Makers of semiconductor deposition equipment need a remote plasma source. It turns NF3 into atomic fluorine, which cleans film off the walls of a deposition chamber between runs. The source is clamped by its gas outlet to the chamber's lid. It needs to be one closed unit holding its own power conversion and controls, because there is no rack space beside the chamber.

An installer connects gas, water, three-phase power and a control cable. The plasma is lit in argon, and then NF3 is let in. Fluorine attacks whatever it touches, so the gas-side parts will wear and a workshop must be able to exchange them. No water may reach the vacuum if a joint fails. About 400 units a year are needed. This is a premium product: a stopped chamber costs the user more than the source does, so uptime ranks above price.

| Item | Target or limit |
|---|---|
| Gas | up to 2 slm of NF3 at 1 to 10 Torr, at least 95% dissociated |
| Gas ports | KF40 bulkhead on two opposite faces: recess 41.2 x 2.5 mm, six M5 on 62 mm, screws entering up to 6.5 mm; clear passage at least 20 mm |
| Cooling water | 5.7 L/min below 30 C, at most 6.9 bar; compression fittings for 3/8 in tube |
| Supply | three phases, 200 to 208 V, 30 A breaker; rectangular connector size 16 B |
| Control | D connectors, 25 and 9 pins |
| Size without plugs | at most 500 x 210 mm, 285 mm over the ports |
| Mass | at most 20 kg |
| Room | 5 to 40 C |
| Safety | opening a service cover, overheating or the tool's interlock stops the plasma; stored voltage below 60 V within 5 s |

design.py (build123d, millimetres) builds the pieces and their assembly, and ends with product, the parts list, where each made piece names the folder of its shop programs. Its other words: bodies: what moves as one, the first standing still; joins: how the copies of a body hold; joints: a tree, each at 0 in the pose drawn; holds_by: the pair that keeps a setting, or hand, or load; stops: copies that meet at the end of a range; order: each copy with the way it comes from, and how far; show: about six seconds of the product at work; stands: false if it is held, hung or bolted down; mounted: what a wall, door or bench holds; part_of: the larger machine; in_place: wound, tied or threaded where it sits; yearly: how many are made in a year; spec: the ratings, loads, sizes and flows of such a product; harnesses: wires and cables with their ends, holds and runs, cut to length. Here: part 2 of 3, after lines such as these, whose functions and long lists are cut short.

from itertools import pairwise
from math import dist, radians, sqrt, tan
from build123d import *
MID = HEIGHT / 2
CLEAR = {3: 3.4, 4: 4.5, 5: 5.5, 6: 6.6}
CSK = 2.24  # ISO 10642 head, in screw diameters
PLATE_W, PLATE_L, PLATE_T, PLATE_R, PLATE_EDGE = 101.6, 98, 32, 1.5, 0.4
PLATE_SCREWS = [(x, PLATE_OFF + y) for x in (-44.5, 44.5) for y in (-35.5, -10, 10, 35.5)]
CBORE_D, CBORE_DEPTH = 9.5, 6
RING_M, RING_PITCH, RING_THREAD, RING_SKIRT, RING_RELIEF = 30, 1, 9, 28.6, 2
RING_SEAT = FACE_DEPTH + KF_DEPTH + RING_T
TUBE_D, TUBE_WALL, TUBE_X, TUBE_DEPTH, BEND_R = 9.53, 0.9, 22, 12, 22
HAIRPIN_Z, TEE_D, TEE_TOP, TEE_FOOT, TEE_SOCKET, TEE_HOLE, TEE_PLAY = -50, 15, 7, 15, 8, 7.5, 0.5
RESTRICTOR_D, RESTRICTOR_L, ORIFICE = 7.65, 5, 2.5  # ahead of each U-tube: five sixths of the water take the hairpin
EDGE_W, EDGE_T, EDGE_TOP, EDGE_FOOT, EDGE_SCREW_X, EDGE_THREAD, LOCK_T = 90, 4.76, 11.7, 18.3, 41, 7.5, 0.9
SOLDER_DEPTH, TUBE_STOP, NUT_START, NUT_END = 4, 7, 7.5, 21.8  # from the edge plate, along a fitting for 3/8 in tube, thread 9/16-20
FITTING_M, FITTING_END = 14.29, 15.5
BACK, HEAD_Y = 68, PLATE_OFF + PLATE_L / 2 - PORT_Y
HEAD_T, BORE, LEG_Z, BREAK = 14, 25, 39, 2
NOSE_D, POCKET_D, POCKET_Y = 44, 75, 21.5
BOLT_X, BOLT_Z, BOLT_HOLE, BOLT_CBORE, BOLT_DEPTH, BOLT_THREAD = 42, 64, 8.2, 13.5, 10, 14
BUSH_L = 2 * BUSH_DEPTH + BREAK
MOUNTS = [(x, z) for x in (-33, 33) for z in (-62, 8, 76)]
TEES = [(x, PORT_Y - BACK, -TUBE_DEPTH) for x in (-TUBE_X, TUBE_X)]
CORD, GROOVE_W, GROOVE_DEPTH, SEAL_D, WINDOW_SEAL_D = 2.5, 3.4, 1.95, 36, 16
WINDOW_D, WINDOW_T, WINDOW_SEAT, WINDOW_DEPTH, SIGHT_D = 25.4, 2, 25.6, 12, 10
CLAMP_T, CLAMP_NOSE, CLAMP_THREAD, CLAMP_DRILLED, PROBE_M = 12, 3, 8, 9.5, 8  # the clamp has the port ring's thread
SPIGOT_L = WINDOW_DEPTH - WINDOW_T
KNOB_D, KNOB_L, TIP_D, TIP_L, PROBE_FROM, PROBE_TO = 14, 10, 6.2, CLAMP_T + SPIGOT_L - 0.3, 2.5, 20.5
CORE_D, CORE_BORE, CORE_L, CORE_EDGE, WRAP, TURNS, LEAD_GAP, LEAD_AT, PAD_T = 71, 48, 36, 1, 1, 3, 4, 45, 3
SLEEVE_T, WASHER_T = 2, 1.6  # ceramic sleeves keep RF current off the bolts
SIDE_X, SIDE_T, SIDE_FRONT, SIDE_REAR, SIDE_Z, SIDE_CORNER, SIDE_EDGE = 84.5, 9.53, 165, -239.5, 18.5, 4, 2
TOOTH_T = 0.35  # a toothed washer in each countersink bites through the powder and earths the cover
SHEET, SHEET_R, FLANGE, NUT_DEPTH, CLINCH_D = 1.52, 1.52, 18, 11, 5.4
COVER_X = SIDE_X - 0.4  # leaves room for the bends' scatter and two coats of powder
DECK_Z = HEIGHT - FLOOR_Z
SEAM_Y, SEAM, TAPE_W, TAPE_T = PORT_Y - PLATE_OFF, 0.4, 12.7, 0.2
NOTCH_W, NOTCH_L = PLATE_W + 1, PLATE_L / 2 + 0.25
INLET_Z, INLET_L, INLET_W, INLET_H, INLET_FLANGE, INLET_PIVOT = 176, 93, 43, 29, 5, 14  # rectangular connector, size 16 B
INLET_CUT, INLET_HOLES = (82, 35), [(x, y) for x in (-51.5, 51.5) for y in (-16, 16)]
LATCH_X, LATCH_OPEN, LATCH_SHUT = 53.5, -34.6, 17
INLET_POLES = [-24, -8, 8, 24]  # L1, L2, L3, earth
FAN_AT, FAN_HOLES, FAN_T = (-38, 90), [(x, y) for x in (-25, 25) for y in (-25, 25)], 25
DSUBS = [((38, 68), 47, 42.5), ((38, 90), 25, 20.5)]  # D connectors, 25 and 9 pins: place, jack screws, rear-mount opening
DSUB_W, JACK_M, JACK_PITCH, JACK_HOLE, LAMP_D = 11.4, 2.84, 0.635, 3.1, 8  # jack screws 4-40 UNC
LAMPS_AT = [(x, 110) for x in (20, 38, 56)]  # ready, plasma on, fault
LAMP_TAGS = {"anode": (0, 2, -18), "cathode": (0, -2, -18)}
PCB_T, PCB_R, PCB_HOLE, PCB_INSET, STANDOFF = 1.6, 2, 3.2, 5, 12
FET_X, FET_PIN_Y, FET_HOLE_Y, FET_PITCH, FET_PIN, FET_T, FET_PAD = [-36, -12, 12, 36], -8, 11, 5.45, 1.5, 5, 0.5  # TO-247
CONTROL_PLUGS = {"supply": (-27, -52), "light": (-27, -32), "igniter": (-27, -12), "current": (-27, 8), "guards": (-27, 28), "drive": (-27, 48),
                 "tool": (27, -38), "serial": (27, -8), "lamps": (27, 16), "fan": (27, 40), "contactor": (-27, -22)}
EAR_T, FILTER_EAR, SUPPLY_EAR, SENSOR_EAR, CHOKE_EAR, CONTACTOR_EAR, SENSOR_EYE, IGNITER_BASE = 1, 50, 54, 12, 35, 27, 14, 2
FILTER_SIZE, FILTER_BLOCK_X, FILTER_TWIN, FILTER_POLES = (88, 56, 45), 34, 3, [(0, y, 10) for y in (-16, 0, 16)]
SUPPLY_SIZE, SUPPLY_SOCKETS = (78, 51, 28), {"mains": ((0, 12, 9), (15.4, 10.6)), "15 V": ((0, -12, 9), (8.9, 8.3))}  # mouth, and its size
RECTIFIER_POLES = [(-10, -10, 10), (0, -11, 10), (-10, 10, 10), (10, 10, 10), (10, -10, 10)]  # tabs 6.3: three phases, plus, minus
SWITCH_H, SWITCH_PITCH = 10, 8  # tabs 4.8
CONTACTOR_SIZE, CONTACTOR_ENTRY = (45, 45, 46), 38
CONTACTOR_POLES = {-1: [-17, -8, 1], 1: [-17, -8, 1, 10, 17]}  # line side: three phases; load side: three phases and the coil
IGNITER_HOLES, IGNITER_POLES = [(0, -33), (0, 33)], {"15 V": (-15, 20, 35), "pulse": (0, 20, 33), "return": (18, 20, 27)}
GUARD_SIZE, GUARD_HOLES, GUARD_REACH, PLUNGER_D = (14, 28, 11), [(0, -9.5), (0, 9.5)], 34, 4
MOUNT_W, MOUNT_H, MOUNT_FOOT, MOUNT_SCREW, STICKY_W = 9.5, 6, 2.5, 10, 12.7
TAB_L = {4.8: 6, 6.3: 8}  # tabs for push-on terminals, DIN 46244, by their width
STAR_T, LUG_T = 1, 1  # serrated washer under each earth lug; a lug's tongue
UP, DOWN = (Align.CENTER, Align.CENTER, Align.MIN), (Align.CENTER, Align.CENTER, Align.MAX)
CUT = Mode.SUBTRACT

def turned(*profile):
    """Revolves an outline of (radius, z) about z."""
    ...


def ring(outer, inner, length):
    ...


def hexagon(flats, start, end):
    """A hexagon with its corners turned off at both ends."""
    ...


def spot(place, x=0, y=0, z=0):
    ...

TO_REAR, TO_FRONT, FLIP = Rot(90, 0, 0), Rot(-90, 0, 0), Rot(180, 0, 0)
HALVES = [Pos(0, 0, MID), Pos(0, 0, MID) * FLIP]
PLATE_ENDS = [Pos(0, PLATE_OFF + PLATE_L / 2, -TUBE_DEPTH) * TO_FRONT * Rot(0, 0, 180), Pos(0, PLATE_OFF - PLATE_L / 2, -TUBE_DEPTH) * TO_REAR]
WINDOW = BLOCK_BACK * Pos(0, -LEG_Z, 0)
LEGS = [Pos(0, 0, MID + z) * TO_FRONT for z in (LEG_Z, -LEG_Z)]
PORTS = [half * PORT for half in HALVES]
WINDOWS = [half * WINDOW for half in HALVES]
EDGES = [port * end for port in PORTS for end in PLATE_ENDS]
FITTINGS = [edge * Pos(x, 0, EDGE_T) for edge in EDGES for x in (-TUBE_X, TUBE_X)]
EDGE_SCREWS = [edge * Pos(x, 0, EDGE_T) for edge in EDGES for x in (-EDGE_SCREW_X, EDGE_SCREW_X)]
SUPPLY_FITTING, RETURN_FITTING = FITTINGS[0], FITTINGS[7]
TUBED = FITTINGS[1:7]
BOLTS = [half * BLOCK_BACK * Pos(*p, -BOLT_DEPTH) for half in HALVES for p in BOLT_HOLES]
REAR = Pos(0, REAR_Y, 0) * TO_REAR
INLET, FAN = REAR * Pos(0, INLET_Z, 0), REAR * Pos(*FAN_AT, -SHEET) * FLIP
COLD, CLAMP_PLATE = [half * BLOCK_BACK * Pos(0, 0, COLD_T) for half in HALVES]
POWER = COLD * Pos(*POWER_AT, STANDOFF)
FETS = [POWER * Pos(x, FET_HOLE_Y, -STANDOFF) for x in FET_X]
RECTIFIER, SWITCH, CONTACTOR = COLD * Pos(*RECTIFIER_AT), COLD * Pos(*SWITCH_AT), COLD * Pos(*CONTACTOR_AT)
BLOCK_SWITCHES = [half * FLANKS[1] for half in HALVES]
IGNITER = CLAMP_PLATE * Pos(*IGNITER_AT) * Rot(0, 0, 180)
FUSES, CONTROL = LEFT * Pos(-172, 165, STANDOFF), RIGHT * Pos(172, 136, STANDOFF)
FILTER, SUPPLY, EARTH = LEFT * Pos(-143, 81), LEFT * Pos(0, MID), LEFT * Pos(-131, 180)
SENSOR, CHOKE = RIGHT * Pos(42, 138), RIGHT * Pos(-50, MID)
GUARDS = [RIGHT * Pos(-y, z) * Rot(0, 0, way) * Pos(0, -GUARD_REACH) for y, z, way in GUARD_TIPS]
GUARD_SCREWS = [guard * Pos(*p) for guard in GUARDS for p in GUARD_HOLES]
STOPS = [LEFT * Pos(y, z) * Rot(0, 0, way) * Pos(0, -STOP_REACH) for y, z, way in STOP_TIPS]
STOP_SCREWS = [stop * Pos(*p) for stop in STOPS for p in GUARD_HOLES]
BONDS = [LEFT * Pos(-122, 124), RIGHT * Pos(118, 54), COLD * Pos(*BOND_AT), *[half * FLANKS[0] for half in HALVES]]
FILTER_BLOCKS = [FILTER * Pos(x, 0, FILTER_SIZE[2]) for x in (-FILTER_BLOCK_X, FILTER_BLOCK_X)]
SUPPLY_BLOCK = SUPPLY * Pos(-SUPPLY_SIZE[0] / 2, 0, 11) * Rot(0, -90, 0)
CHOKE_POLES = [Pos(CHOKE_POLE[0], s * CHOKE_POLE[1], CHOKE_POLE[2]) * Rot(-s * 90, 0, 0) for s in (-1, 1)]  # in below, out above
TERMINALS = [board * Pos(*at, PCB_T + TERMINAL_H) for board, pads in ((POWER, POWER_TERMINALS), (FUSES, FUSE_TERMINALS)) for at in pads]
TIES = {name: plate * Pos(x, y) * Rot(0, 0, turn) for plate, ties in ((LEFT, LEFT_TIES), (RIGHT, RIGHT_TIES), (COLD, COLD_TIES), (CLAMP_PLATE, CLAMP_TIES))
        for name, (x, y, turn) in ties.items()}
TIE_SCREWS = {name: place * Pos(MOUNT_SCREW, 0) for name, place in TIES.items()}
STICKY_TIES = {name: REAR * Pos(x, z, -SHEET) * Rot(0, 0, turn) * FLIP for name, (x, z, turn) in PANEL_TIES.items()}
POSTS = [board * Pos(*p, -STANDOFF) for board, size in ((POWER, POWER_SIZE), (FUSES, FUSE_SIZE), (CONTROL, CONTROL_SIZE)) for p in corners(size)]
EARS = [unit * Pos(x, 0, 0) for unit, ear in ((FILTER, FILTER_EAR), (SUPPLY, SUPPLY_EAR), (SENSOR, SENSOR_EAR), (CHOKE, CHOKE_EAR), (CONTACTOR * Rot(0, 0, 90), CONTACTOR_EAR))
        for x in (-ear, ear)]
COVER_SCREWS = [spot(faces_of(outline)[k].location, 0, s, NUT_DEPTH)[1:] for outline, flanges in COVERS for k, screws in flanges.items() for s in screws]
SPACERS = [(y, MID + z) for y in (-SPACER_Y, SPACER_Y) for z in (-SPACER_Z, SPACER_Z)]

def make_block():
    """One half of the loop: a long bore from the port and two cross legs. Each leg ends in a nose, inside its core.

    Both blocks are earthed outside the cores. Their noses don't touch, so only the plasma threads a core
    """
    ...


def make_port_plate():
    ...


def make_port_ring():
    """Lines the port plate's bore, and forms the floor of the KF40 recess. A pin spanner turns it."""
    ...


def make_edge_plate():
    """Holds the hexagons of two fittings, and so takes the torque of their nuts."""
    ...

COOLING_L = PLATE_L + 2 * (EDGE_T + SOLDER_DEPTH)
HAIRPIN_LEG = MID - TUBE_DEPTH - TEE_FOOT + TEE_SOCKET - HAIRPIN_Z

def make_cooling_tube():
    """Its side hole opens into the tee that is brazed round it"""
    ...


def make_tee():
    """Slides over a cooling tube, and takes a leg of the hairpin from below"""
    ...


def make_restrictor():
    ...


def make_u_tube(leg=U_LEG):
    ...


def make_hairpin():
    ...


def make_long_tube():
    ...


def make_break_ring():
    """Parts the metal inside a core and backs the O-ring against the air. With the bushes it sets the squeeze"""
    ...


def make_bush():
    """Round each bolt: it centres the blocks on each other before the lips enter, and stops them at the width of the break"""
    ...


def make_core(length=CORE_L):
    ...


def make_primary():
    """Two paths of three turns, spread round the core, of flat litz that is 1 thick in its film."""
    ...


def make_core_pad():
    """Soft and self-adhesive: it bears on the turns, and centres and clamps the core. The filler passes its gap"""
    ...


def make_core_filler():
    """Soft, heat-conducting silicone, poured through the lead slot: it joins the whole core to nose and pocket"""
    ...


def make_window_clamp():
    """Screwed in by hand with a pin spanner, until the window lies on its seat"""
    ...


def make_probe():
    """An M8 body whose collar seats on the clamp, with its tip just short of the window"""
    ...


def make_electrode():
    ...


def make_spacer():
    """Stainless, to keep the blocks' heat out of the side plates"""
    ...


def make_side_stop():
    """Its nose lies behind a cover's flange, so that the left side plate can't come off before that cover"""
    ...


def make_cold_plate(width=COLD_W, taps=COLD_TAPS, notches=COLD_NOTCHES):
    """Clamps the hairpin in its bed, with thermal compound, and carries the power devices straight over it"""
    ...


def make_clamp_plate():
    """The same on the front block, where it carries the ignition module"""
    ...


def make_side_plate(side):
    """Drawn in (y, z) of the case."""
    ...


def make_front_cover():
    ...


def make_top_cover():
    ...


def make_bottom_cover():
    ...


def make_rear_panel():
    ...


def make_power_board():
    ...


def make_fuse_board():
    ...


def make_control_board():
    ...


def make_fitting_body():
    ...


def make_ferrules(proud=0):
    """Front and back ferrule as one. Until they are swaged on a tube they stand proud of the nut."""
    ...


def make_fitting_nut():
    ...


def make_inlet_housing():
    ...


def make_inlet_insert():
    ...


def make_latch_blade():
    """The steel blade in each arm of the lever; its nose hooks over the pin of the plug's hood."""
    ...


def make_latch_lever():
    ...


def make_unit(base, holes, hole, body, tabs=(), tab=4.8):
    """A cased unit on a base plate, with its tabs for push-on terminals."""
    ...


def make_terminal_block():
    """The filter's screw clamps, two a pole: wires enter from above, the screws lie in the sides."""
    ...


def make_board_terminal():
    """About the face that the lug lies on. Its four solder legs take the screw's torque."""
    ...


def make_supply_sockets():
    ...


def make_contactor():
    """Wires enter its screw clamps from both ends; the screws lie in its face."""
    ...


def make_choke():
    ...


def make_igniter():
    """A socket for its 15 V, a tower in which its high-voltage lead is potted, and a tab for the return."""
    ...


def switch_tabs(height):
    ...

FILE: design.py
def make_tie_mount(sticky=False):
    """The bundle lies along x on the bridge, and the tie passes under it."""
    with BuildPart() as part:
        Box(9, MOUNT_W, MOUNT_H, align=UP)
        fillet(part.edges().filter_by(Axis.Y).group_by(Axis.Z)[-1], 1.5)
        with Locations((0, 0, MOUNT_FOOT)):
            Box(5, MOUNT_W, 2, align=UP, mode=CUT)
        if sticky:
            Box(STICKY_W, STICKY_W, 1.5, align=UP)
        else:
            with Locations((MOUNT_SCREW / 2, 0)):
                Box(MOUNT_SCREW + 9, MOUNT_W, MOUNT_FOOT, align=UP)
            with Locations((MOUNT_SCREW, 0)):
                Hole(CLEAR[3] / 2)
    return part.part


def make_current_transformer():
    with BuildPart() as part:
        Box(34, 12, EAR_T, align=UP)
        Box(12, 26, 27, align=UP)
        with GridLocations(2 * SENSOR_EAR, 0, 2, 1):
            Hole(CLEAR[4] / 2)
        with Locations(Pos(0, 0, SENSOR_EYE) * Rot(0, 90, 0)):
            Hole(13 / 2)
    return part.part


def make_thermal_switch():
    with BuildPart() as part:
        add(hexagon(16, 0, 4))
        Cylinder(7.5, SWITCH_H, align=UP)
        Cylinder(2, 6, align=DOWN)
        with Locations(*switch_tabs(SWITCH_H)):
            Box(0.8, 4.8, TAB_L[4.8], align=UP)
    return part.part


def make_mosfet():
    """TO-247, about its screw hole, with the legs bent up to the board."""
    reach = FET_PIN_Y - FET_HOLE_Y
    with BuildPart() as part:
        with Locations((0, -4.3)):
            Box(15.9, 21, FET_T, align=UP)
        Hole(3.6 / 2)
        with Locations(*[(k * FET_PITCH, reach - 0.3, 2.4) for k in (-1, 0, 1)]):
            Box(1.2, 5, 0.6, align=(Align.CENTER, Align.MIN, Align.MIN))
            Box(1.2, 0.6, STANDOFF, align=(Align.CENTER, Align.MIN, Align.MIN))
    return part.part


def make_mosfet_pad():
    with BuildPart() as part:
        with Locations((0, -5.5)):
            Box(22, 30, FET_PAD, align=UP)
        Hole(3.1 / 2)
    return part.part


def make_fan():
    with BuildPart() as part:
        with BuildSketch():
            RectangleRounded(60, 60, 4)
            Circle(28.5, mode=CUT)
            Circle(13)
            with Locations(*FAN_HOLES):
                Circle(CLEAR[4] / 2, mode=CUT)
        extrude(amount=FAN_T)
        with Locations((0, 0, FAN_T)):
            Box(58, 3, 2, align=DOWN)
            Box(3, 58, 2, align=DOWN)
        with Locations((0, 0, 11)), PolarLocations(19, 7):
            Box(16, 14, 1, rotation=(50, 0, 0))
    return part.part


def make_dsub(jacks, opening):
    with BuildPart() as part:
        Box(jacks + 6, 12.5, 4, align=DOWN)
        Box(opening - 4, 10.5, 10, align=DOWN)
        with BuildSketch() as shell:
            Trapezoid(opening - 3, 8, 80, rotation=180)
            fillet(shell.vertices(), 2)
        extrude(amount=6)
        with GridLocations(jacks, 0, 2, 1):
            Hole(JACK_M / 2)
    return part.part


def make_lamp():
    with BuildPart() as part:
        add(turned((0, 4), (2, 3.4), (2.5, 2), (5, 1.5), (5, 0), (LAMP_D / 2, 0), (LAMP_D / 2, -14), (0, -14)))
        with Locations(*LAMP_TAGS.values()):
            Box(2, 0.5, 4, align=UP)
    return part.part


def make_standoff(d, flats, length):
    with BuildPart() as part:
        add(hexagon(flats, 0, length))
        Cylinder(d / 2, 5, align=DOWN)
        with Locations((0, 0, length)):
            Hole(d / 2, length / 2 + 1)
    return part.part


def make_plunger():
    with BuildPart() as part:
        with Locations(Pos(0, GUARD_SIZE[1] / 2, GUARD_SIZE[2] / 2) * TO_FRONT):
            Cylinder(PLUNGER_D / 2, GUARD_REACH - GUARD_SIZE[1] / 2, align=UP)
        fillet(part.edges().sort_by(Axis.Y)[-1], 0.4 * PLUNGER_D)
    return part.part


def make_toothed_washer():
    """DIN 6798 V, under an M4 countersunk head; its teeth are left out."""
    head, r = CSK * 4 / 2, CLEAR[4] / 2
    return turned((r, r - head), (4, 4 - head), (4, 4 - head - TOOTH_T), (r, r - head - TOOTH_T))


def make_screw(d, length, head, key=None):
    """head: its outline from the shank to the axis; key: the hexagon socket, or else a cross recess."""
    top = head[-1][1]
    with BuildPart() as part:
        add(turned((0, -length), (0.4 * d, -length), (d / 2, 0.1 * d - length), *head))
        with BuildSketch(Plane.XY.offset(top)):
            if key:
                RegularPolygon(key / 2, 6, major_radius=False)
            else:
                Rectangle(d, d / 4)
                Rectangle(d / 4, d)
        extrude(amount=-0.45 * d, mode=CUT)
    return part.part


def cap_screw(d, length):
    r = {4: 3.5, 5: 4.25, 6: 5}[d]
    return make_screw(d, length, [(d / 2, 0), (r, 0), (r, 0.9 * d), (r - 0.1 * d, d), (0, d)], d - 1)


def button_screw(length):
    return make_screw(4, length, [(2, 0), (3.8, 0), (3.8, 0.35), (3.4, 1), (2.7, 1.7), (1.6, 2.2), (0, 2.2)], 2.5)


def sunk_screw(d, length):
    return make_screw(d, length, [(d / 2, (1 - CSK) * d / 2), (CSK * d / 2, 0), (0, 0)], {4: 2.5, 6: 4}[d])


def pan_screw(d, length):
    r, h = {3: (2.8, 2.4), 4: (4, 3.1)}[d]
    return make_screw(d, length, [(d / 2, 0), (r, 0), (r, 0.45 * h), (0.6 * r, h), (0, h)])


def make_nut(d, flats, height):
    with BuildPart() as part:
        add(hexagon(flats, 0, height))
        Hole(d / 2)
    return part.part


def make_oring(bore, cord=CORD):
    return Torus((bore + cord) / 2, cord / 2)


def across(x, y, z):
    """At x on either side, facing outward."""
    return [Pos(s * x, y, z) * Rot(0, s * 90, 0) for s in (-1, 1)]


def each(piece, places):
    return [place * piece for place in places]


TAPE_L = COVER_X - NOTCH_W / 2
SQUEEZED = GROOVE_DEPTH / 2
ELECTRODE = WINDOWS[1] * Pos(0, 0, CLAMP_T)
# The top of each stack of lugs: spring washer and screw bear on it
EARTH_LUGS = [p * Pos(0, 0, STAR_T + LUG_T) for p in (EARTH, *BONDS)]
LIVE_LUGS = [p * Pos(0, 0, LUG_T) for p in (*TERMINALS, CHOKE * CHOKE_POLES[0], CHOKE * CHOKE_POLES[1] * Pos(0, 0, LUG_T))]
PANEL_LAMPS = [REAR * Pos(*at) for at in LAMPS_AT]
PANEL_DSUBS = [REAR * Pos(*at, -SHEET) for at, _, _ in DSUBS]

if __name__ == "__main__":
    assembly = Compound(children=[
        *each(make_block(), HALVES),  # Plasma block
        *each(make_hairpin(), [half * Pos(0, -BACK, HAIRPIN_Z + HAIRPIN_LEG) * FLIP for half in HALVES]),  # Hairpin
        *each(make_break_ring(), [leg * Pos(0, 0, -BREAK / 2) for leg in LEGS]),  # Break ring
        *each(make_oring(SEAL_D), LEGS),  # Break O-ring
        *each(make_core(), LEGS),  # Ferrite core
        *each(make_primary(), [leg * Rot(0, 0, -LEAD_AT) for leg in LEGS]),  # Primary winding
        *each(make_core_pad(), [leg * turn * Pos(0, 0, -POCKET_Y) for turn in (Rot(), FLIP) for leg in LEGS]),  # Core pad
        *each(make_core_filler(), LEGS),  # Core filler
        *each(turned((3.1, -10), (4, -10), (4, 0), (6.25, 0), (6.25, SLEEVE_T), (3.1, SLEEVE_T)), BOLTS),  # Bolt sleeve
        *each(make_bush(), [b * Pos(0, 0, BOLT_DEPTH - BACK - BUSH_L / 2) for b in BOLTS]),  # Locating bush
        *each(ring(12, 6.4, WASHER_T), [b * Pos(0, 0, SLEEVE_T) for b in BOLTS]),  # Bolt washer
        *each(cap_screw(6, 80), [b * Pos(0, 0, SLEEVE_T + WASHER_T) for b in BOLTS]),  # Block bolt
        *each(make_oring(WINDOW_SEAL_D), [w * Pos(0, 0, -WINDOW_DEPTH - SQUEEZED) for w in WINDOWS]),  # Window O-ring
        *each(Cylinder(WINDOW_D / 2, WINDOW_T, align=UP), [w * Pos(0, 0, -WINDOW_DEPTH) for w in WINDOWS]),  # Window
        *each(make_window_clamp(), WINDOWS),  # Window clamp
        WINDOWS[0] * Pos(0, 0, CLAMP_T) * make_probe(),  # Light sensor-1
        ELECTRODE * make_electrode(),  # Ignition electrode-1
        *each(make_port_plate(), PORTS),  # Port plate
        *each(make_oring(SEAL_D), [port * Pos(0, 0, SQUEEZED - PLATE_T) for port in PORTS]),  # Port O-ring
        *each(make_port_ring(), [port * Pos(0, 0, -RING_SEAT) for port in PORTS]),  # Port ring
        *each(cap_screw(5, 35), [port * Pos(*p, -CBORE_DEPTH) for port in PORTS for p in PLATE_SCREWS]),  # Port screw
        *each(make_cooling_tube(), [port * PLATE_ENDS[0] * Pos(x, 0, EDGE_T + SOLDER_DEPTH - COOLING_L) for port in PORTS for x in (-TUBE_X, TUBE_X)]),  # Cooling tube
        *each(make_tee(), [port * Pos(*p) for port in PORTS for p in TEES]),  # Tee
        *each(make_restrictor(), [FITTINGS[k] * Pos(0, 0, SOLDER_DEPTH - RESTRICTOR_L) for k in (3, 5)]),  # Restrictor
        *each(make_edge_plate(), EDGES),  # Edge plate
        *each(ring(7.6, 4.1, LOCK_T), EDGE_SCREWS),  # Edge washer
        *each(button_screw(12), [seat * Pos(0, 0, LOCK_T) for seat in EDGE_SCREWS]),  # Edge screw
        *each(make_fitting_body(), FITTINGS),  # Fitting body
        *each(make_fitting_nut(), FITTINGS),  # Fitting nut
        *each(make_ferrules(), TUBED),  # Ferrules
        *each(make_ferrules(1.3), [SUPPLY_FITTING, RETURN_FITTING]),  # Unswaged ferrules
        *each(make_u_tube(), [edge * Pos(0, 0, EDGE_T + TUBE_STOP) for edge in EDGES[1:3]]),  # U-tube
        Pos() * make_long_tube(),  # Long tube-1
        COLD * make_cold_plate(),  # Cold plate-1
        CLAMP_PLATE * make_clamp_plate(),  # Clamp plate-1
        *each(cap_screw(5, 16), [plate * Pos(*p, -CBORE_DEPTH) for plate in (COLD, CLAMP_PLATE) for p in MOUNTS]),  # Cold plate screw
        *each(make_mosfet_pad(), FETS),  # MOSFET insulator
        *each(make_mosfet(), [fet * Pos(0, 0, FET_PAD) for fet in FETS]),  # MOSFET
        *each(pan_screw(3, 12), [fet * Pos(0, 0, FET_PAD + FET_T) for fet in FETS]),  # MOSFET screw
        RECTIFIER * make_unit((28.5, 28.5, 1), [(0, 0)], CLEAR[5], (28.5, 28.5, 10), RECTIFIER_POLES, 6.3),  # Rectifier-1
        RECTIFIER * Pos(0, 0, 10) * cap_screw(5, 20),  # Rectifier screw-1
        SWITCH * make_thermal_switch(),  # Thermal switch-1
        *each(make_thermal_switch(), BLOCK_SWITCHES),  # Block thermal switch
        CONTACTOR * make_contactor(),  # Contactor-1
        CHOKE * make_choke(),  # Series choke-1
        *each(make_unit(GUARD_SIZE, GUARD_HOLES, CLEAR[3], GUARD_SIZE, switch_tabs(GUARD_SIZE[2])), GUARDS),  # Cover switch
        *each(make_plunger(), GUARDS),  # Switch plunger
        *each(pan_screw(3, 16), [p * Pos(0, 0, GUARD_SIZE[2]) for p in GUARD_SCREWS]),  # Switch screw
        *each(make_side_stop(), STOPS),  # Side stop
        *each(pan_screw(3, 16), [p * Pos(0, 0, GUARD_SIZE[2]) for p in STOP_SCREWS]),  # Stop screw
        *each(make_standoff(3, 5.5, STANDOFF), POSTS),  # Standoff
        POWER * make_power_board(),  # Power board-1
        FUSES * make_fuse_board(),  # Fuse board-1
        CONTROL * make_control_board(),  # Control board-1
        *each(make_board_terminal(), TERMINALS),  # Board terminal
        *each(pan_screw(3, 6), [post * Pos(0, 0, STANDOFF + PCB_T) for post in POSTS]),  # Board screw
        IGNITER * make_igniter(),  # Ignition module-1
        *each(cap_screw(4, 10), [IGNITER * Pos(*p, IGNITER_BASE) for p in IGNITER_HOLES]),  # Igniter screw
        FILTER * make_unit((110, 56, EAR_T), [(-FILTER_EAR, 0), (FILTER_EAR, 0)], CLEAR[4], FILTER_SIZE),  # Line filter-1
        *each(make_terminal_block(), FILTER_BLOCKS),  # Filter terminals
        SUPPLY * make_unit((118, 51, EAR_T), [(-SUPPLY_EAR, 0), (SUPPLY_EAR, 0)], CLEAR[4], SUPPLY_SIZE),  # Control supply-1
        SUPPLY_BLOCK * make_supply_sockets(),  # Supply terminals-1
        SENSOR * make_current_transformer(),  # Current transformer-1
        *each(pan_screw(4, 6), [p * Pos(0, 0, EAR_T) for p in EARS]),  # Unit screw
        *each(ring(8, 4.3, STAR_T), [EARTH, *BONDS]),  # Earth washer
        *each(ring(7.6, 4.1, LOCK_T), [*LIVE_LUGS, *EARTH_LUGS, ELECTRODE * Pos(0, 0, KNOB_L + LUG_T)]),  # Lug washer
        *each(pan_screw(4, 8), [p * Pos(0, 0, LOCK_T) for p in EARTH_LUGS]),  # Earth screw
        *each(pan_screw(4, 8), [p * Pos(0, 0, LOCK_T) for p in LIVE_LUGS]),  # Terminal screw
        ELECTRODE * Pos(0, 0, KNOB_L + LUG_T + LOCK_T) * pan_screw(4, 6),  # Electrode screw-1
        *each(make_tie_mount(), TIES.values()),  # Tie mount
        *each(pan_screw(3, 8), [p * Pos(0, 0, MOUNT_FOOT) for p in TIE_SCREWS.values()]),  # Mount screw
        *each(make_tie_mount(sticky=True), STICKY_TIES.values()),  # Adhesive mount

        Location(Plane.YZ.offset(-SIDE_X - SIDE_T / 2)) * make_side_plate(-1),  # Left side plate-1
        Location(Plane.YZ.offset(SIDE_X + SIDE_T / 2)) * make_side_plate(1),  # Right side plate-1
        *each(make_spacer(), [place for p in SPACERS for place in across(PLATE_W / 2, *p)]),  # Spacer
        *each(sunk_screw(6, 55), [place for p in SPACERS for place in across(SIDE_X + SIDE_T, *p)]),  # Side screw
        Pos() * make_front_cover(),  # Front cover-1
        Pos() * make_top_cover(),  # Top cover-1
        Pos() * make_bottom_cover(),  # Bottom cover-1
        Pos() * make_rear_panel(),  # Rear panel-1
        *each(turned((2, -0.9), (CLINCH_D / 2, -0.9), (CLINCH_D / 2, 0), (3.95, 0), (3.95, 2), (2, 2)), [place * FLIP for p in COVER_SCREWS for place in across(COVER_X - SHEET, *p)]),  # Clinch nut
        *each(make_toothed_washer(), [place for p in COVER_SCREWS for place in across(SIDE_X + SIDE_T, *p)]),  # Toothed washer
        *each(sunk_screw(4, 16), [place for p in COVER_SCREWS for place in across(SIDE_X + SIDE_T, *p)]),  # Cover screw
        *each(Box(TAPE_L, TAPE_W, TAPE_T, align=UP), [half * Pos(s * (COVER_X - TAPE_L / 2), -SEAM_Y, DECK_Z - MID) for half in HALVES for s in (-1, 1)]),  # Seam tape
        INLET * make_inlet_housing(),  # Inlet housing-1
        INLET * make_inlet_insert(),  # Inlet insert-1
        INLET * make_latch_lever(),  # Latch lever-1
        *each(make_latch_blade(), [INLET * Pos(x, 0, 0) for x in (-LATCH_X, LATCH_X)]),  # Latch blade
        *each(pan_screw(4, 10), [INLET * Pos(*p, -SHEET) * FLIP for p in INLET_HOLES]),  # Inlet screw
        *each(make_nut(4, 7, 2), [INLET * Pos(*p, INLET_FLANGE) for p in INLET_HOLES]),  # Inlet nut
        FAN * make_fan(),  # Fan-1
        *each(cap_screw(4, 35), [FAN * Pos(*p, -SHEET) * FLIP for p in FAN_HOLES]),  # Fan screw
        *each(make_nut(4, 7, 5), [FAN * Pos(*p, FAN_T) for p in FAN_HOLES]),  # Fan nut
        PANEL_DSUBS[0] * make_dsub(*DSUBS[0][1:]),  # Tool connector-1
        PANEL_DSUBS[1] * make_dsub(*DSUBS[1][1:]),  # Serial connector-1
        *each(make_standoff(JACK_M, 4.75, 5), [REAR * Pos(x + s * jacks / 2, z) for (x, z), jacks, _ in DSUBS for s in (-1, 1)]),  # Jack screw
        *each(make_lamp(), PANEL_LAMPS),  # Lamp
        *each(make_nut(LAMP_D, 13, 4), [lamp * Pos(0, 0, -SHEET) * FLIP for lamp in PANEL_LAMPS]),  # Lamp nut
    ])


def names(piece, first, last=None):
    return [f"{piece}-{k}" for k in range(first, (last or first) + 1)]


def put(copies, way, travel):
    return {"put": copies, "from": way, "travel": travel}


def made(folder, material, finish, **more):
    return {"folder": folder, "material": material, "finish": finish, **more}


def bought(name, material, finish, grams, **more):
    return {"bought": name, "material": material, "finish": finish, "grams": grams, **more}


def screw(name):
    return {"bought": name, "finish": "stainless steel"}


def thread(male, d, pitch, start, end, x=0, y=0):
    return {"male": male, "d": d, "pitch": pitch, "from": [x, y, start], "to": [x, y, end]}


PX, NX, PY, NY, PZ, NZ = [1, 0, 0], [-1, 0, 0], [0, 1, 0], [0, -1, 0], [0, 0, 1], [0, 0, -1]
AL, BLACK, STEEL = "aluminium 6061-T6", "#1d1c1e paint", "stainless steel"
FITTING, CONNECTOR = "compression fitting 3/8 in with solder socket, 316", "power inlet size 16 B, 6 poles and earth, 35 A 400 V, with locking lever"
LINE_FILTER, CONTROL_SUPPLY = "three-phase line filter 250 V 20 A", "power supply 208 V to 15 V, 25 W"
COVER_SWITCH = "door interlock switch with plunger, normally open, 30 V 5 A"
FERRULES = ["Unswaged ferrules-1", *names("Ferrules", 1, 6), "Unswaged ferrules-2"]


# Harnesses. The blocks run at about 100 C, so the wire is PTFE, 600 V. RF and signals pass the cold plate in separate notches
PHASES = list(enumerate(("brown", "black", "grey"), 1))
EARTH_WIRE = "AWG12 PTFE green-yellow"
LEFT_ON, RIGHT_ON, REAR_ON = "Side screw-1", "Side screw-2", "Cover screw-18"  # the steps after which these plates are fast


def end(copy, by, at, out, **more):
    return {"on": copy, "by": by, "at": at, "out": out, **more}


def lug(copy, face, out, **more):
    return end(copy, "ring M4", spot(face), out, row=tuple(face.z_axis.direction), **more)


def terminal(k, out, **more):
    return lug(f"Board terminal-{k}", TERMINALS[k - 1], out, **more)


def plug(name, **more):
    """The control board's plugs are much alike."""
    ref = f"J{list(CONTROL_PLUGS).index(name) + 1}"
    return {"board": "Control board-1", "ref": ref, "keyed": f"marker sleeve {ref}", **more}


def stud(k, out):
    return lug(f"Earth washer-{k}", (EARTH, *BONDS)[k - 1] * Pos(0, 0, STAR_T), out, after=f"Earth washer-{k}")


def switch(copy, place, height, out, **more):
    flags = Pos(2 * Vector(*out)) * place * Pos(0, 0, height + 4)
    return end(copy, "flag 4.8", spot(flags), out, row=tuple(place.z_axis.direction), pins={str(k): spot(flags, *tab) for k, tab in enumerate(switch_tabs(0), 1)}, **more)


def contactor(side, pole, **more):
    return end("Contactor-1", "ferrule", spot(CONTACTOR, CONTACTOR_POLES[side][pole - 1], side * CONTACTOR_SIZE[1] / 2, CONTACTOR_ENTRY), [0, 0, side], **more)


def rectifier(pole):
    return end("Rectifier-1", "spade 6.3", spot(RECTIFIER * Pos(*RECTIFIER_POLES[pole - 1]), z=TAB_L[6.3]), NY, row=PZ)


def tie(name, bundle, **more):
    """A cable tie on the mount of that name, round a bundle so thick."""
    piece, mounts = ("Tie mount", TIES) if name in TIES else ("Adhesive mount", STICKY_TIES)
    return {name: {"tie": f"{piece}-{list(mounts).index(name) + 1}", "at": spot(mounts[name], z=MOUNT_H + bundle / 2), "along": tuple(mounts[name].x_axis.direction), **more}}


def run(*via, cover=None):
    return {"via": via, **({"cover": cover} if cover else {})}


def tails(hold, name, *lengths):
    """Single wires from a breakout to a row of numbered ends."""
    return [run(hold, length, f"{name} {k}") for k, length in enumerate(lengths, 1)]


def earth_harnesses():
    """From the left plate's second stud to the cold plate, the right plate and both blocks. Leads that go on share a lug, so the chain stays whole when one screw is out."""
    return [{"name": "Earth", "after": "Earth washer-4",
             "ends": {"stud": stud(2, PY), "right plate": stud(3, PY), "cold plate": stud(4, NZ),
                      "rear block": stud(5, NY), "front block": stud(6, PY),
                      "igniter": end("Ignition module-1", "spade 4.8", spot(IGNITER * Pos(*IGNITER_POLES["return"]), z=TAB_L[4.8]), PY, row=PZ)},
             "holds": {**tie("earth", 5.8), **tie("earth cross", 3), **tie("earth low", 3, after=LEFT_ON), **tie("earth front", 3, after=LEFT_ON), **tie("return", 2)},
             "runs": [run("stud", 50, (-78, -98, 116), "earth"),
                      run("earth", 57, (-70, -88, 66), (-59, -86, 56), "cold plate"),
                      run("cold plate", 44, "earth cross", 103, (40, -92, 52), (70, -94, 53), "right plate"),
                      run("earth", 58, (-73, -78, 72), (-70, -66, 70), "rear block"),
                      run("rear block", 115, (-57, -58, 58), (-63, -44, 49), (-75, -5, 57), "earth low", 106, (-77, 62, 66), (-77, 72, 90), "earth front", 88, (-72, 72, 170), (-60, 62, 187), "front block"),
                      run("front block", 80, (-55, 74, 188), (-40, 88, 176), "return", 80, (-30, 102, 134), (-22, 130, 120), "igniter")],
             "wires": [["PE", f"{a}.1", f"{b}.1", EARTH_WIRE] for chain in (("stud", "cold plate", "right plate"), ("stud", "rear block", "front block")) for a, b in pairwise(chain)]
             + [["PE", "front block.1", "igniter.1", "AWG16 PTFE green-yellow"]]}]


def mains_harnesses():
    """Inlet, fuses, filter, contactor, rectifier, bus. AWG10 suits the tool's 30 A breaker; behind the 20 A fuses, AWG12 and AWG14 do."""
    filter_in, filter_out, filter_tap = [{f"filter {k}": end(f"Filter terminals-{n + 1}", "ferrule", spot(FILTER_BLOCKS[n] * Pos(x, 0), *pole), PX) for k, pole in enumerate(FILTER_POLES, 1)}
                                         for n, x in ((0, -FILTER_TWIN), (1, -FILTER_TWIN), (1, FILTER_TWIN))]
    inlet = {"name": "Inlet", "after": "Fan nut-1",
             "ends": {**{f"inlet {k}": end("Inlet insert-1", "ferrule", spot(INLET, x, 0, -15), PY) for k, x in enumerate(INLET_POLES, 1)},
                      **{f"fuse {k}": terminal(4 + k, PZ, after=REAR_ON) for k, _ in PHASES}, "stud": stud(1, PZ)},
             "holds": {"a": {"at": (0, -188, 194), "along": PZ}, "b": {"at": (-26, -178, 219), "along": NX}},
             "runs": [*tails("a", "inlet", 39, 30, 30, 39), run("a", 39, "b", cover="ties"), *tails("b", "fuse", 47, 45, 53),
                      run("b", 95, (-44, -156, 222), (-66, -134, 216), "stud")],
             "wires": [*[[f"L{k}", f"inlet {k}.1", f"fuse {k}.1", f"AWG10 PTFE 600 V {colour}", 12] for k, colour in PHASES], ["PE", "inlet 4.1", "stud.1", "AWG10 PTFE green-yellow"]]}
    fused = {"name": "Fused mains", "after": "Unit screw-1",
             "ends": {**{f"fuse {k}": terminal(7 + k, out) for k, out in enumerate(([0, 1, -3], [0, 4, -3], NZ), 1)}, **filter_in},  # turned clear of a fan screw and a varistor
             "holds": {"a": {"at": (-32, -171, 122), "along": PX}, "b": {"at": (-12, -179, 109), "along": NZ}},
             "runs": [*tails("a", "fuse", 45, 44, 47), run("a", 27, "b", cover="ties"), *tails("b", "filter", 54, 36, 19)],
             "wires": [[f"FUSED{k}", f"fuse {k}.1", f"filter {k}.1", f"AWG12 PTFE 600 V {colour}", 12] for k, colour in PHASES]}
    line = {"name": "Filtered mains", "after": "Unit screw-1",
            "ends": {**filter_out, **{f"contactor {k}": contactor(-1, k, after=LEFT_ON) for k, _ in PHASES}},
            "holds": {"a": {"at": (-12, -112, 55), "along": NZ}, "b": {"at": (6, -118, 42), "along": PX}},
            "runs": [*tails("a", "filter", 17, 33, 50), run("a", 25, "b", cover="ties"), *tails("b", "contactor", 25, 34, 43)],
            "wires": [[f"LINE{k}", f"filter {k}.1", f"contactor {k}.1", f"AWG12 PTFE 600 V {colour}", 12] for k, colour in PHASES]}
    feed = {"name": "Supply feed", "after": "Unit screw-1",
            "ends": {"filter 2": filter_tap["filter 2"], "filter 3": filter_tap["filter 3"],
                     "supply": end("Supply terminals-1", "pluggable 5.08 2", spot(SUPPLY_BLOCK, *SUPPLY_SOCKETS["mains"][0]), NY, row=PZ)},
            "holds": {"a": {"at": (-13, -108, 112), "along": PZ}, **tie("feed", 4.8)},
            "runs": [run("filter 2", 38, "a"), run("filter 3", 22, "a"), run("a", 90, (-36, -113, 126), (-68, -112, 136), "feed", 40, "supply", cover="twisted")],
            "wires": [[f"LINE{k}", f"filter {k}.1", f"supply.{k - 1}", f"AWG14 PTFE 600 V {colour}", 0.3] for k, colour in PHASES[1:]]}
    load = {"name": "Switched mains", "after": LEFT_ON,
            "ends": {**{f"contactor {k}": contactor(1, k) for k, _ in PHASES}, **{f"rectifier {k}": rectifier(k) for k, _ in PHASES}},
            "holds": {"a": {"at": (6, -124, 126), "along": NX}, **tie("load", 6)},
            "runs": [*tails("a", "contactor", 28, 37, 46), run("a", 100, (-56, -126, 127), "load", cover="ties"), *tails("load", "rectifier", 40, 43, 61)],
            "wires": [[f"LOAD{k}", f"contactor {k}.1", f"rectifier {k}.1", f"AWG12 PTFE 600 V {colour}", 12] for k, colour in PHASES]}
    bus = {"name": "Bus", "after": "Board screw-1",
           "ends": {"plus": rectifier(4), "minus": rectifier(5), "J1": terminal(1, PZ), "J2": terminal(2, NZ)},
           "runs": [run("plus", 60, (-44, -122, 209), (-34, -114, 217), "J1"), run("minus", 64, (-44, -123, 171), (-34, -114, 161), "J2")],
           "wires": [["BUS", "plus.1", "J1.1", "AWG12 PTFE 600 V red", 12], ["RETURN", "minus.1", "J2.1", "AWG12 PTFE 600 V blue", 12]]}
    return [inlet, fused, line, feed, load, bus]


def rf_harnesses():
    """The bridge feeds both primaries through the current transformer and the choke. They are in parallel, in opposite sense, so that their voltages add round the loop."""
    choke_in, choke_out = [CHOKE * pole for pole in CHOKE_POLES]
    rf = {"name": "RF", "after": "Switch screw-1",
          "ends": {"J3": terminal(3, PX, after=RIGHT_ON), "J4": terminal(4, [2, 0, -5], after=RIGHT_ON), "choke": lug("Series choke-1", choke_in, NY),
                   **{f"primary {k}": end(f"Primary winding-{k}", "lead", spot(leg, POCKET_D / 2), PX, row=row, pitch=LEAD_GAP, after=RIGHT_ON) for k, leg, row in zip((1, 2), LEGS, (NZ, PZ))},
                   "choke 1": lug("Series choke-1", choke_out * Pos(0, 0, LUG_T), NY, after=RIGHT_ON), "choke 2": lug("Series choke-1", choke_out, [-1, -1, 0], after=RIGHT_ON)},
          "holds": {**tie("rf", 7, after=RIGHT_ON), "notch": {"at": (75, -78, 138), "along": PY}, "returns": {"at": (70, -32, 156), "along": PY},
                    "upper": {"at": (54, 0, 167), "along": PX}, "lower": {"at": (60, 0, 136), "along": PZ}},
          "runs": [run("J3", 58, (78, -107, 188), "rf"), run("J4", 22, "rf"), run("rf", 35, "notch", cover="white spiral"),
                   run("notch", 109, spot(SENSOR, z=SENSOR_EYE), (66, -18, 134), (71, 0, 112), "choke"),
                   run("notch", 53, (71, -50, 155), "returns"), run("returns", 40, "upper"), run("returns", 42, "lower"),
                   run("primary 1", 17, "upper"), run("primary 2", 68, (52, 0, 90), (61, 0, 104), "lower", cover="twisted"), run("upper", 32, "choke 1"), run("lower", 31, "choke 2")],
          "wires": [["RF", "J3.1", "choke.1", "AWG10 PTFE litz 600 V white", 22],
                    *[wire for k in (1, 2) for wire in (["PRIMARY", f"choke {k}.1", f"primary {k}.1", "AWG12 PTFE litz 600 V white", 11],
                                                        ["LEG_B", "J4.1", f"primary {k}.2", "AWG12 PTFE litz 600 V yellow", 11])]]}
    pulse = {"name": "Ignition lead", "after": "Ignition module-1",
             "ends": {"igniter": end("Ignition module-1", "lead", spot(IGNITER, *IGNITER_POLES["pulse"]), PY), "electrode": lug("Ignition electrode-1", ELECTRODE * Pos(0, 0, KNOB_L), NZ)},
             "runs": [run("igniter", 75, (0, 124, 120), (0, 100, 140), "electrode", cover="red sleeve")],
             "wires": [["PULSE", "igniter.1", "electrode.1", "AWG20 silicone 10 kV red", 0.1]]}
    return [rf, pulse]


def pair(a, b, nets, colours, amps, size="AWG22"):
    return [[net, f"{a}.{k}", f"{b}.{k}", f"{size} PTFE {colour}", amps] for k, (net, colour) in enumerate(zip(nets.split(), colours.split()), 1)]


def control_harnesses():
    """The loom is tied to the right plate on the bench. Its three thermal switches and four cover switches are in series."""
    chain = ["cold plate", "rear cover", "rear block", "bottom cover", "front block", "top cover", "front cover"]
    loom = {"name": "Control loom", "after": "Switch screw-1",
            "ends": {"J1": plug("supply"), "J3": plug("igniter"), "J4": plug("current"), "J5": plug("guards"),
                     "supply": end("Supply terminals-1", "JST VH 2", spot(SUPPLY_BLOCK, *SUPPLY_SOCKETS["15 V"][0]), NY, row=PZ, after=RIGHT_ON),
                     "igniter": end("Ignition module-1", "JST VH 2", spot(IGNITER, *IGNITER_POLES["15 V"]), PY, row=PZ, after=RIGHT_ON),
                     "transformer": end("Current transformer-1", "lead", spot(SENSOR, 0, -13, 7), NZ, row=PY, pitch=2),
                     "cold plate": switch("Thermal switch-1", SWITCH, SWITCH_H, NZ, after=RIGHT_ON),
                     "rear block": switch("Block thermal switch-1", BLOCK_SWITCHES[0], SWITCH_H, PY, after=RIGHT_ON),
                     "front block": switch("Block thermal switch-2", BLOCK_SWITCHES[1], SWITCH_H, NY, after=RIGHT_ON),
                     **{f"{name} cover": switch(f"Cover switch-{k}", guard, GUARD_SIZE[2], out)
                        for k, (guard, name, out) in enumerate(zip(GUARDS, ("rear", "bottom", "front", "top"), (PY, PZ, NY, PZ)), 1)}},
            "holds": {**tie("board", 3.4), **tie("fork", 3.9), **tie("cross", 2.8), **tie("notch", 3.4), **tie("bay", 2.8), **tie("riser", 2), **tie("top", 2), **tie("front", 2.8),
                      **tie("middle", 2.8, after=RIGHT_ON), **tie("left", 2.8, after=RIGHT_ON)},
            "runs": [run("J5", 70, (54, -138, 158), (72, -130, 134), "board", cover="twisted"),
                     run("J4", 55, (55, -139, 141), (72, -132, 128), "board", cover="twisted"),
                     run("J3", 45, (55, -138, 126), (70, -131, 125), "board", cover="twisted"),
                     run("J1", 55, (55, -138, 80), (70, -131, 72), "fork", cover="twisted"),
                     run("board", 54, (77, -129, 82), "fork", 57, "notch", cover="braid"),
                     run("fork", 76, (73, -142, 60), "rear cover", cover="twisted"),
                     run("fork", 40, (77, -93, 77), "cross", 76, (64, -89, 110), "middle", 55, "left", cover="braid"),
                     run("left", 65, (-70, -85, 114), "supply", cover="twisted"),
                     run("left", 46, (-56, -93, 122), "cold plate", cover="twisted"),
                     run("notch", 66, (78, -41, 84), "transformer", cover="twisted"),
                     run("notch", 60, (78, -28, 66), (72, -15, 67), "rear block", cover="twisted"),
                     run("notch", 64, (77, -16, 84), "bay", cover="braid"),
                     run("bay", 31, (69, 17, 84), "bottom cover", cover="twisted"),
                     run("bay", 45, (77, -16, 96), "riser", 59, "top", cover="braid"),
                     run("top", 55, (72, -24, 200), (68, -36, 203), "top cover", cover="twisted"),
                     run("top", 58, (74, -4, 190), "front block", cover="twisted"),
                     run("bay", 72, (77, 24, 86), (77, 46, 73), "front", cover="braid"),
                     run("front", 41, (69, 96, 74), "front cover", cover="twisted"),
                     run("front", 110, (60, 100, 86), (30, 130, 104), "igniter", cover="twisted")],
            "wires": [*pair("supply", "J1", "+15V GND", "red black", 1.2), *pair("J3", "igniter", "SAFE SPARK", "violet white", 0.4), *pair("transformer", "J4", "CT_A CT_B", "blue white", 0.11),
                      *[[net, a, b, "AWG22 PTFE orange", 0.9] for net, a, b in zip(["+15V", *[f"CHAIN{k}" for k in range(1, 7)], "GUARD"],
                                                                                   ["J5.1", *[f"{name}.2" for name in chain]], [*[f"{name}.1" for name in chain], "J5.2"])]]}
    light = {"name": "Light sensor", "after": RIGHT_ON,
             "ends": {"sensor": end("Light sensor-1", "lead", spot(WINDOWS[0], z=CLAMP_T + KNOB_L), NY, row=PX, pitch=2), "J2": plug("light")},
             "runs": [run("sensor", 110, (4, -125, 92), (25, -143, 100), "J2", cover="twisted")], "wires": pair("sensor", "J2", "+5V LIGHT", "red white", 0.01, "AWG24")}
    coil = {"name": "Contactor coil", "after": RIGHT_ON,
            "ends": {"J11": plug("contactor"), "coil": end("Contactor-1", "ferrule", spot(CONTACTOR, 13.5, 22.5, CONTACTOR_ENTRY), PZ, row=PX, pitch=7)},
            "runs": [run("J11", 55, (50, -138, 122), (53, -124, 126), "coil", cover="twisted")], "wires": pair("J11", "coil", "SAFE GND", "violet black", 0.2)}
    drive = {"name": "Gate drive", "after": RIGHT_ON, "ends": {"J6": plug("drive"), "bridge": {"board": "Power board-1", "ref": "J5"}},
             "runs": [run("J6", 100, (36, -130, 174), (19, -112, 136), "bridge", cover="twisted")], "wires": pair("J6", "bridge", "DRIVE_A DRIVE_B", "yellow blue", 0.5)}
    return [loom, light, coil, drive]


def cups(k, poles, pins):
    """The solder cups of a D connector."""
    upper = (poles + 1) // 2
    places = {str(n): spot(PANEL_DSUBS[k], 2.77 * (n - (upper + 1) / 2 if n <= upper else n - 1.5 * upper), 1.42 if n <= upper else -1.42, -10) for n in pins}
    return end(("Tool connector-1", "Serial connector-1")[k], "solder", spot(PANEL_DSUBS[k], z=-10), PY, pins=places)


def panel_harnesses():
    """Soldered and tied on the rear panel at the bench, and plugged in once it is on."""
    tool = [("ON_IN", 5, "white", 0.01), ("ON_RET", 18, "black", 0.01), ("GUARD", 6, "orange", 0.05), ("LOCK", 19, "violet", 0.05),
            ("READY_C", 7, "blue", 0.01), ("READY_E", 20, "grey", 0.01), ("LIT_C", 8, "yellow", 0.01), ("LIT_E", 21, "brown", 0.01)]
    serial = [("TXD", 2, "blue", 0.01), ("RXD", 3, "white", 0.01), ("GND", 5, "black", 0.01)]
    ports = [{"name": name, "after": "Jack screw-1", "ends": {"socket": cups(k, poles, [line[1] for line in lines]), "plug": plug(name.split()[0].lower(), after=REAR_ON)},
              "runs": [run("socket", *via, "plug", cover="braid")],
              "wires": [[net, f"socket.{pin}", f"plug.{n}", f"AWG24 PTFE {colour}", amps] for n, (net, pin, colour, amps) in enumerate(lines, 1)]}
             for k, (name, poles, lines, via) in enumerate((("Tool port", 25, tool, (75, (40, -194, 78), (46, -196, 96))), ("Serial port", 9, serial, (90, (30, -186, 102), (42, -188, 126)))))]
    lamps = {"name": "Lamps", "after": "Lamp nut-1",
             "ends": {"J9": plug("lamps", after=REAR_ON),
                      **{f"{pole} {k}": end(f"Lamp-{k}", "solder", spot(lamp, *tag), PY) for k, lamp in enumerate(PANEL_LAMPS, 1) for pole, tag in LAMP_TAGS.items()}},
             "holds": {"a": {"at": (32, -202, 134), "along": PZ}},
             "runs": [*tails("a", "anode", 30, 27, 38), run("cathode 1", 40, (21, -196, 114), "a"), run("a", 40, "J9", cover="braid"),
                      run("cathode 1", 27, (29, -200, 106), "cathode 2", 27, (47, -200, 106), "cathode 3")],
             "wires": [*[[f"LAMP{k}", f"J9.{k}", f"anode {k}.1", f"AWG24 PTFE {colour}", 0.01] for k, colour in enumerate(("white", "blue", "red"), 1)],
                       *[["GND", a, b, "AWG24 PTFE black", 0.03] for a, b in pairwise(("J9.4", "cathode 1.1", "cathode 2.1", "cathode 3.1"))]]}
    fan = {"name": "Fan", "after": "Fan nut-1",
           "ends": {"motor": end("Fan-1", "lead", spot(FAN, 30, -19, 4), PX, row=PZ, pitch=1.5), "J10": plug("fan", after=REAR_ON)},
           "holds": {**tie("fan", 2), **tie("corner", 2)},
           "runs": [run("motor", 18, "fan", 80, (62, -217, 123), "corner", 60, (66, -213, 164), (53, -205, 174), "J10", cover="twisted")],
           "wires": pair("J10", "motor", "+15V GND", "red black", 0.14, "AWG24")}
    return [*ports, lamps, fan]


def port_steps(k, outer, far, near):
    """The brazed loop slides into port plate k + 1. The edge plates go over the fittings' bodies, and the hairpin slides sideways into its bed as the plate goes on."""
    pair = lambda piece, n: names(piece, 2 * n + 1, 2 * n + 2)
    loop = [{"put": [f"Hairpin-{k + 1}"]}, put(pair("Tee", k), outer, 15), put(pair("Cooling tube", k), far, 30),
            put([f"Restrictor-{k + 1}"], NY, 15), put(pair("Fitting body", 2 * k + 1), near, 15)]
    steps = [{"put": [f"Port plate-{k + 1}"]}, {"group": f"loop {k + 1}", "steps": loop}, put([f"@loop {k + 1}"], near, 120), put(pair("Fitting body", 2 * k), far, 15)]
    for n, way in ((2 * k, far), (2 * k + 1, near)):
        steps += [put(copies, way, 25) for copies in ([f"Edge plate-{n + 1}"], pair("Edge washer", n), pair("Edge screw", n), FERRULES[2 * n:2 * n + 2], pair("Fitting nut", n))]
    steps += [put([f"Port ring-{k + 1}"], outer, 35), put([f"Port O-ring-{k + 1}"], [0, 0, -outer[2]], 10)]
    return [{"group": f"port {k + 1}", "steps": steps}, {"put": [f"@port {k + 1}"], "path": [[0, 15 * near[1], outer[2]], [0, 0, 200 * outer[2]]]},
            put(names("Port screw", 8 * k + 1, 8 * k + 8), outer, 45)]


def window_steps(k, way):
    return [put([f"{piece}-{k}"], way, 25) for piece in ("Window O-ring", "Window", "Window clamp")]


def board_steps(board, k, way, terminals=()):
    soldered = [{"group": board[:-2], "steps": [{"put": [board]}, put(terminals, way, 10)]}, put([f"@{board[:-2]}"], way, 20)]
    return [put(names("Standoff", k, k + 3), way, 20), *(soldered if terminals else [put([board], way, 20)]), put(names("Board screw", k, k + 3), way, 15)]


def cover_steps(cover, first, last):
    nuts = names("Clinch nut", first, last)
    return [{"put": [cover]}, put(nuts[::2], PX, 8), put(nuts[1::2], NX, 8)]


def cover_screw_steps(first, last):
    return [put(names(piece, first, last)[k::2], way, 20) for k, way in ((0, NX), (1, PX)) for piece in ("Toothed washer", "Cover screw")]


def mount_steps(ties, way):
    return [put([f"{piece}-{list(TIES).index(name) + 1}" for name in ties], way, 15) for piece in ("Tie mount", "Mount screw")]


def earth_steps(k, way):
    return [put([copy], way, 15) for copy in (f"Earth washer-{k}", f"Lug washer-{len(LIVE_LUGS) + k}", f"Earth screw-{k}")]


def terminal_steps(first, last, way):
    return [put(names(piece, first, last), way, 15) for piece in ("Lug washer", "Terminal screw")]


COVER_NUTS = {"Front cover-1": (1, 6), "Top cover-1": (7, 10), "Bottom cover-1": (11, 14), "Rear panel-1": (15, 18)}

product = {
    "name": "Remote plasma source",
    "yearly": 400,
    "pieces": {
        "Plasma block": made("plasma_block", AL, "#4a453c anodised aluminium",
                             threads=[{"male": False, "d": RING_M, "pitch": RING_PITCH, "from": spot(WINDOW), "to": spot(WINDOW, z=-CLAMP_THREAD)}]),
        "Port plate": made("port_plate", AL, "aluminium", threads=[thread(False, RING_M, RING_PITCH, -RING_SEAT, -RING_SEAT - RING_THREAD - 2)]),
        "Port ring": made("port_ring", AL, "#b5a48a anodised aluminium", threads=[thread(True, RING_M, RING_PITCH, -RING_RELIEF, -RING_THREAD)]),
        "Edge plate": made("edge_plate", "aluminium 5052-H32", "#1d1c1e anodised aluminium"),
        "Cooling tube": made("cooling_tube", "copper", "copper"),
        "Hairpin": made("hairpin", "copper", "copper"),
        "Tee": made("tee", "copper", "copper"),
        "Restrictor": made("restrictor", "stainless steel 316", STEEL),
        "U-tube": made("u_tube", "stainless steel 316L", STEEL),
        "Long tube": made("long_tube", "stainless steel 316L", STEEL),
        "Break ring": made("break_ring", "ceramic Al2O3", "white plastic"),
        "Locating bush": made("locating_bush", "ceramic Al2O3", "white plastic"),
        "Ferrite core": made("ferrite_core", "ceramic ferrite MnZn", "dark grey plastic"),
        "Primary winding": made("primary_winding", "copper winding", "copper"),
        "Core pad": made("core_pad", "silicone", "#8fa7c0 plastic"),
        "Core filler": made("core_filler", "silicone", "#c9ccd0 plastic"),
        "Window clamp": made("window_clamp", "PEEK", "#c8b48c plastic",
                             threads=[thread(False, PROBE_M, 1.25, CLAMP_T, -SPIGOT_L), thread(True, RING_M, RING_PITCH, CLAMP_T, CLAMP_NOSE - SPIGOT_L)]),
        "Ignition electrode": made("electrode", "brass C360", "nickel", threads=[thread(True, PROBE_M, 1.25, -PROBE_FROM, -PROBE_TO)]),
        "Cold plate": made("cold_plate", AL, "aluminium"),
        "Clamp plate": made("clamp_plate", AL, "aluminium"),
        "Spacer": made("spacer", "stainless steel 303", STEEL),
        "Side stop": made("side_stop", AL, "aluminium"),
        "Left side plate": made("left_side_plate", AL, BLACK),
        "Right side plate": made("right_side_plate", AL, BLACK),
        "Front cover": made("front_cover", "aluminium 5052-H32", BLACK),
        "Top cover": made("top_cover", "aluminium 5052-H32", BLACK),
        "Bottom cover": made("bottom_cover", "aluminium 5052-H32", BLACK),
        "Rear panel": made("rear_panel", "aluminium 5052-H32", BLACK),
        "Power board": made("power_board", "FR4", "green plastic"),
        "Fuse board": made("fuse_board", "FR4", "green plastic"),
        "Control board": made("control_board", "FR4", "green plastic"),
        **{name: {"bought": f"ORING {bore}x{CORD}", "material": "rubber FFKM"} for name, bore in (("Break O-ring", SEAL_D), ("Port O-ring", SEAL_D), ("Window O-ring", WINDOW_SEAL_D))},
        "Window": bought("sapphire window 25.4 x 2", "crystal sapphire", "clear", 4),
        "Bolt sleeve": bought("ceramic shoulder washer M6, 8 x 10", "ceramic Al2O3", "white plastic", 1.5),
        "Fitting body": bought(FITTING, "stainless steel 316", STEEL, 17, threads=[thread(True, FITTING_M, 1.27, NUT_START, FITTING_END)]),
        "Fitting nut": bought(FITTING, "stainless steel 316", STEEL, 13, threads=[thread(False, FITTING_M, 1.27, NUT_START, 17.5)]),
        "Ferrules": bought(FITTING, "stainless steel 316", STEEL, 2),
        "Unswaged ferrules": bought(FITTING, "stainless steel 316", STEEL, 2),
        "Light sensor": bought("photodiode sensor M8, 5 V", "stainless steel 304", STEEL, 12, threads=[thread(True, PROBE_M, 1.25, -PROBE_FROM, -PROBE_TO)]),
        "Ignition module": bought("ignition module 15 V 5 W, 4 kV pulses", "PBT-GF30 V0", "black plastic", 180),
        "MOSFET": bought("cascode MOSFET TO-247, 650 V 85 A, gate charge 51 nC, 20 W", "epoxy moulding compound", "black plastic", 6),
        "MOSFET insulator": bought("thermal pad for TO-247, alumina, 4 kV", "ceramic Al2O3", "white plastic", 1),
        "Rectifier": bought("three-phase bridge rectifier 800 V 35 A, 25 W", "epoxy moulding compound", "black plastic", 20),
        **{name: bought(f"thermal switch {opens} C, normally closed, M4 stud", "brass C360", "brass", 8, threads=[thread(True, 4, 0.7, 0, -6)])
           for name, opens in (("Thermal switch", 90), ("Block thermal switch", 110))},
        "Cover switch": bought(COVER_SWITCH, "PBT-GF30 V0", "black plastic", 7),
        "Switch plunger": bought(COVER_SWITCH, "PBT-GF30 V0", "white plastic", 1),
        "Contactor": bought("miniature contactor, 3 poles, 400 V 20 A, coil 9 to 15 V DC 2.8 W", "PA6-GF30 V0", "light grey plastic", 200),
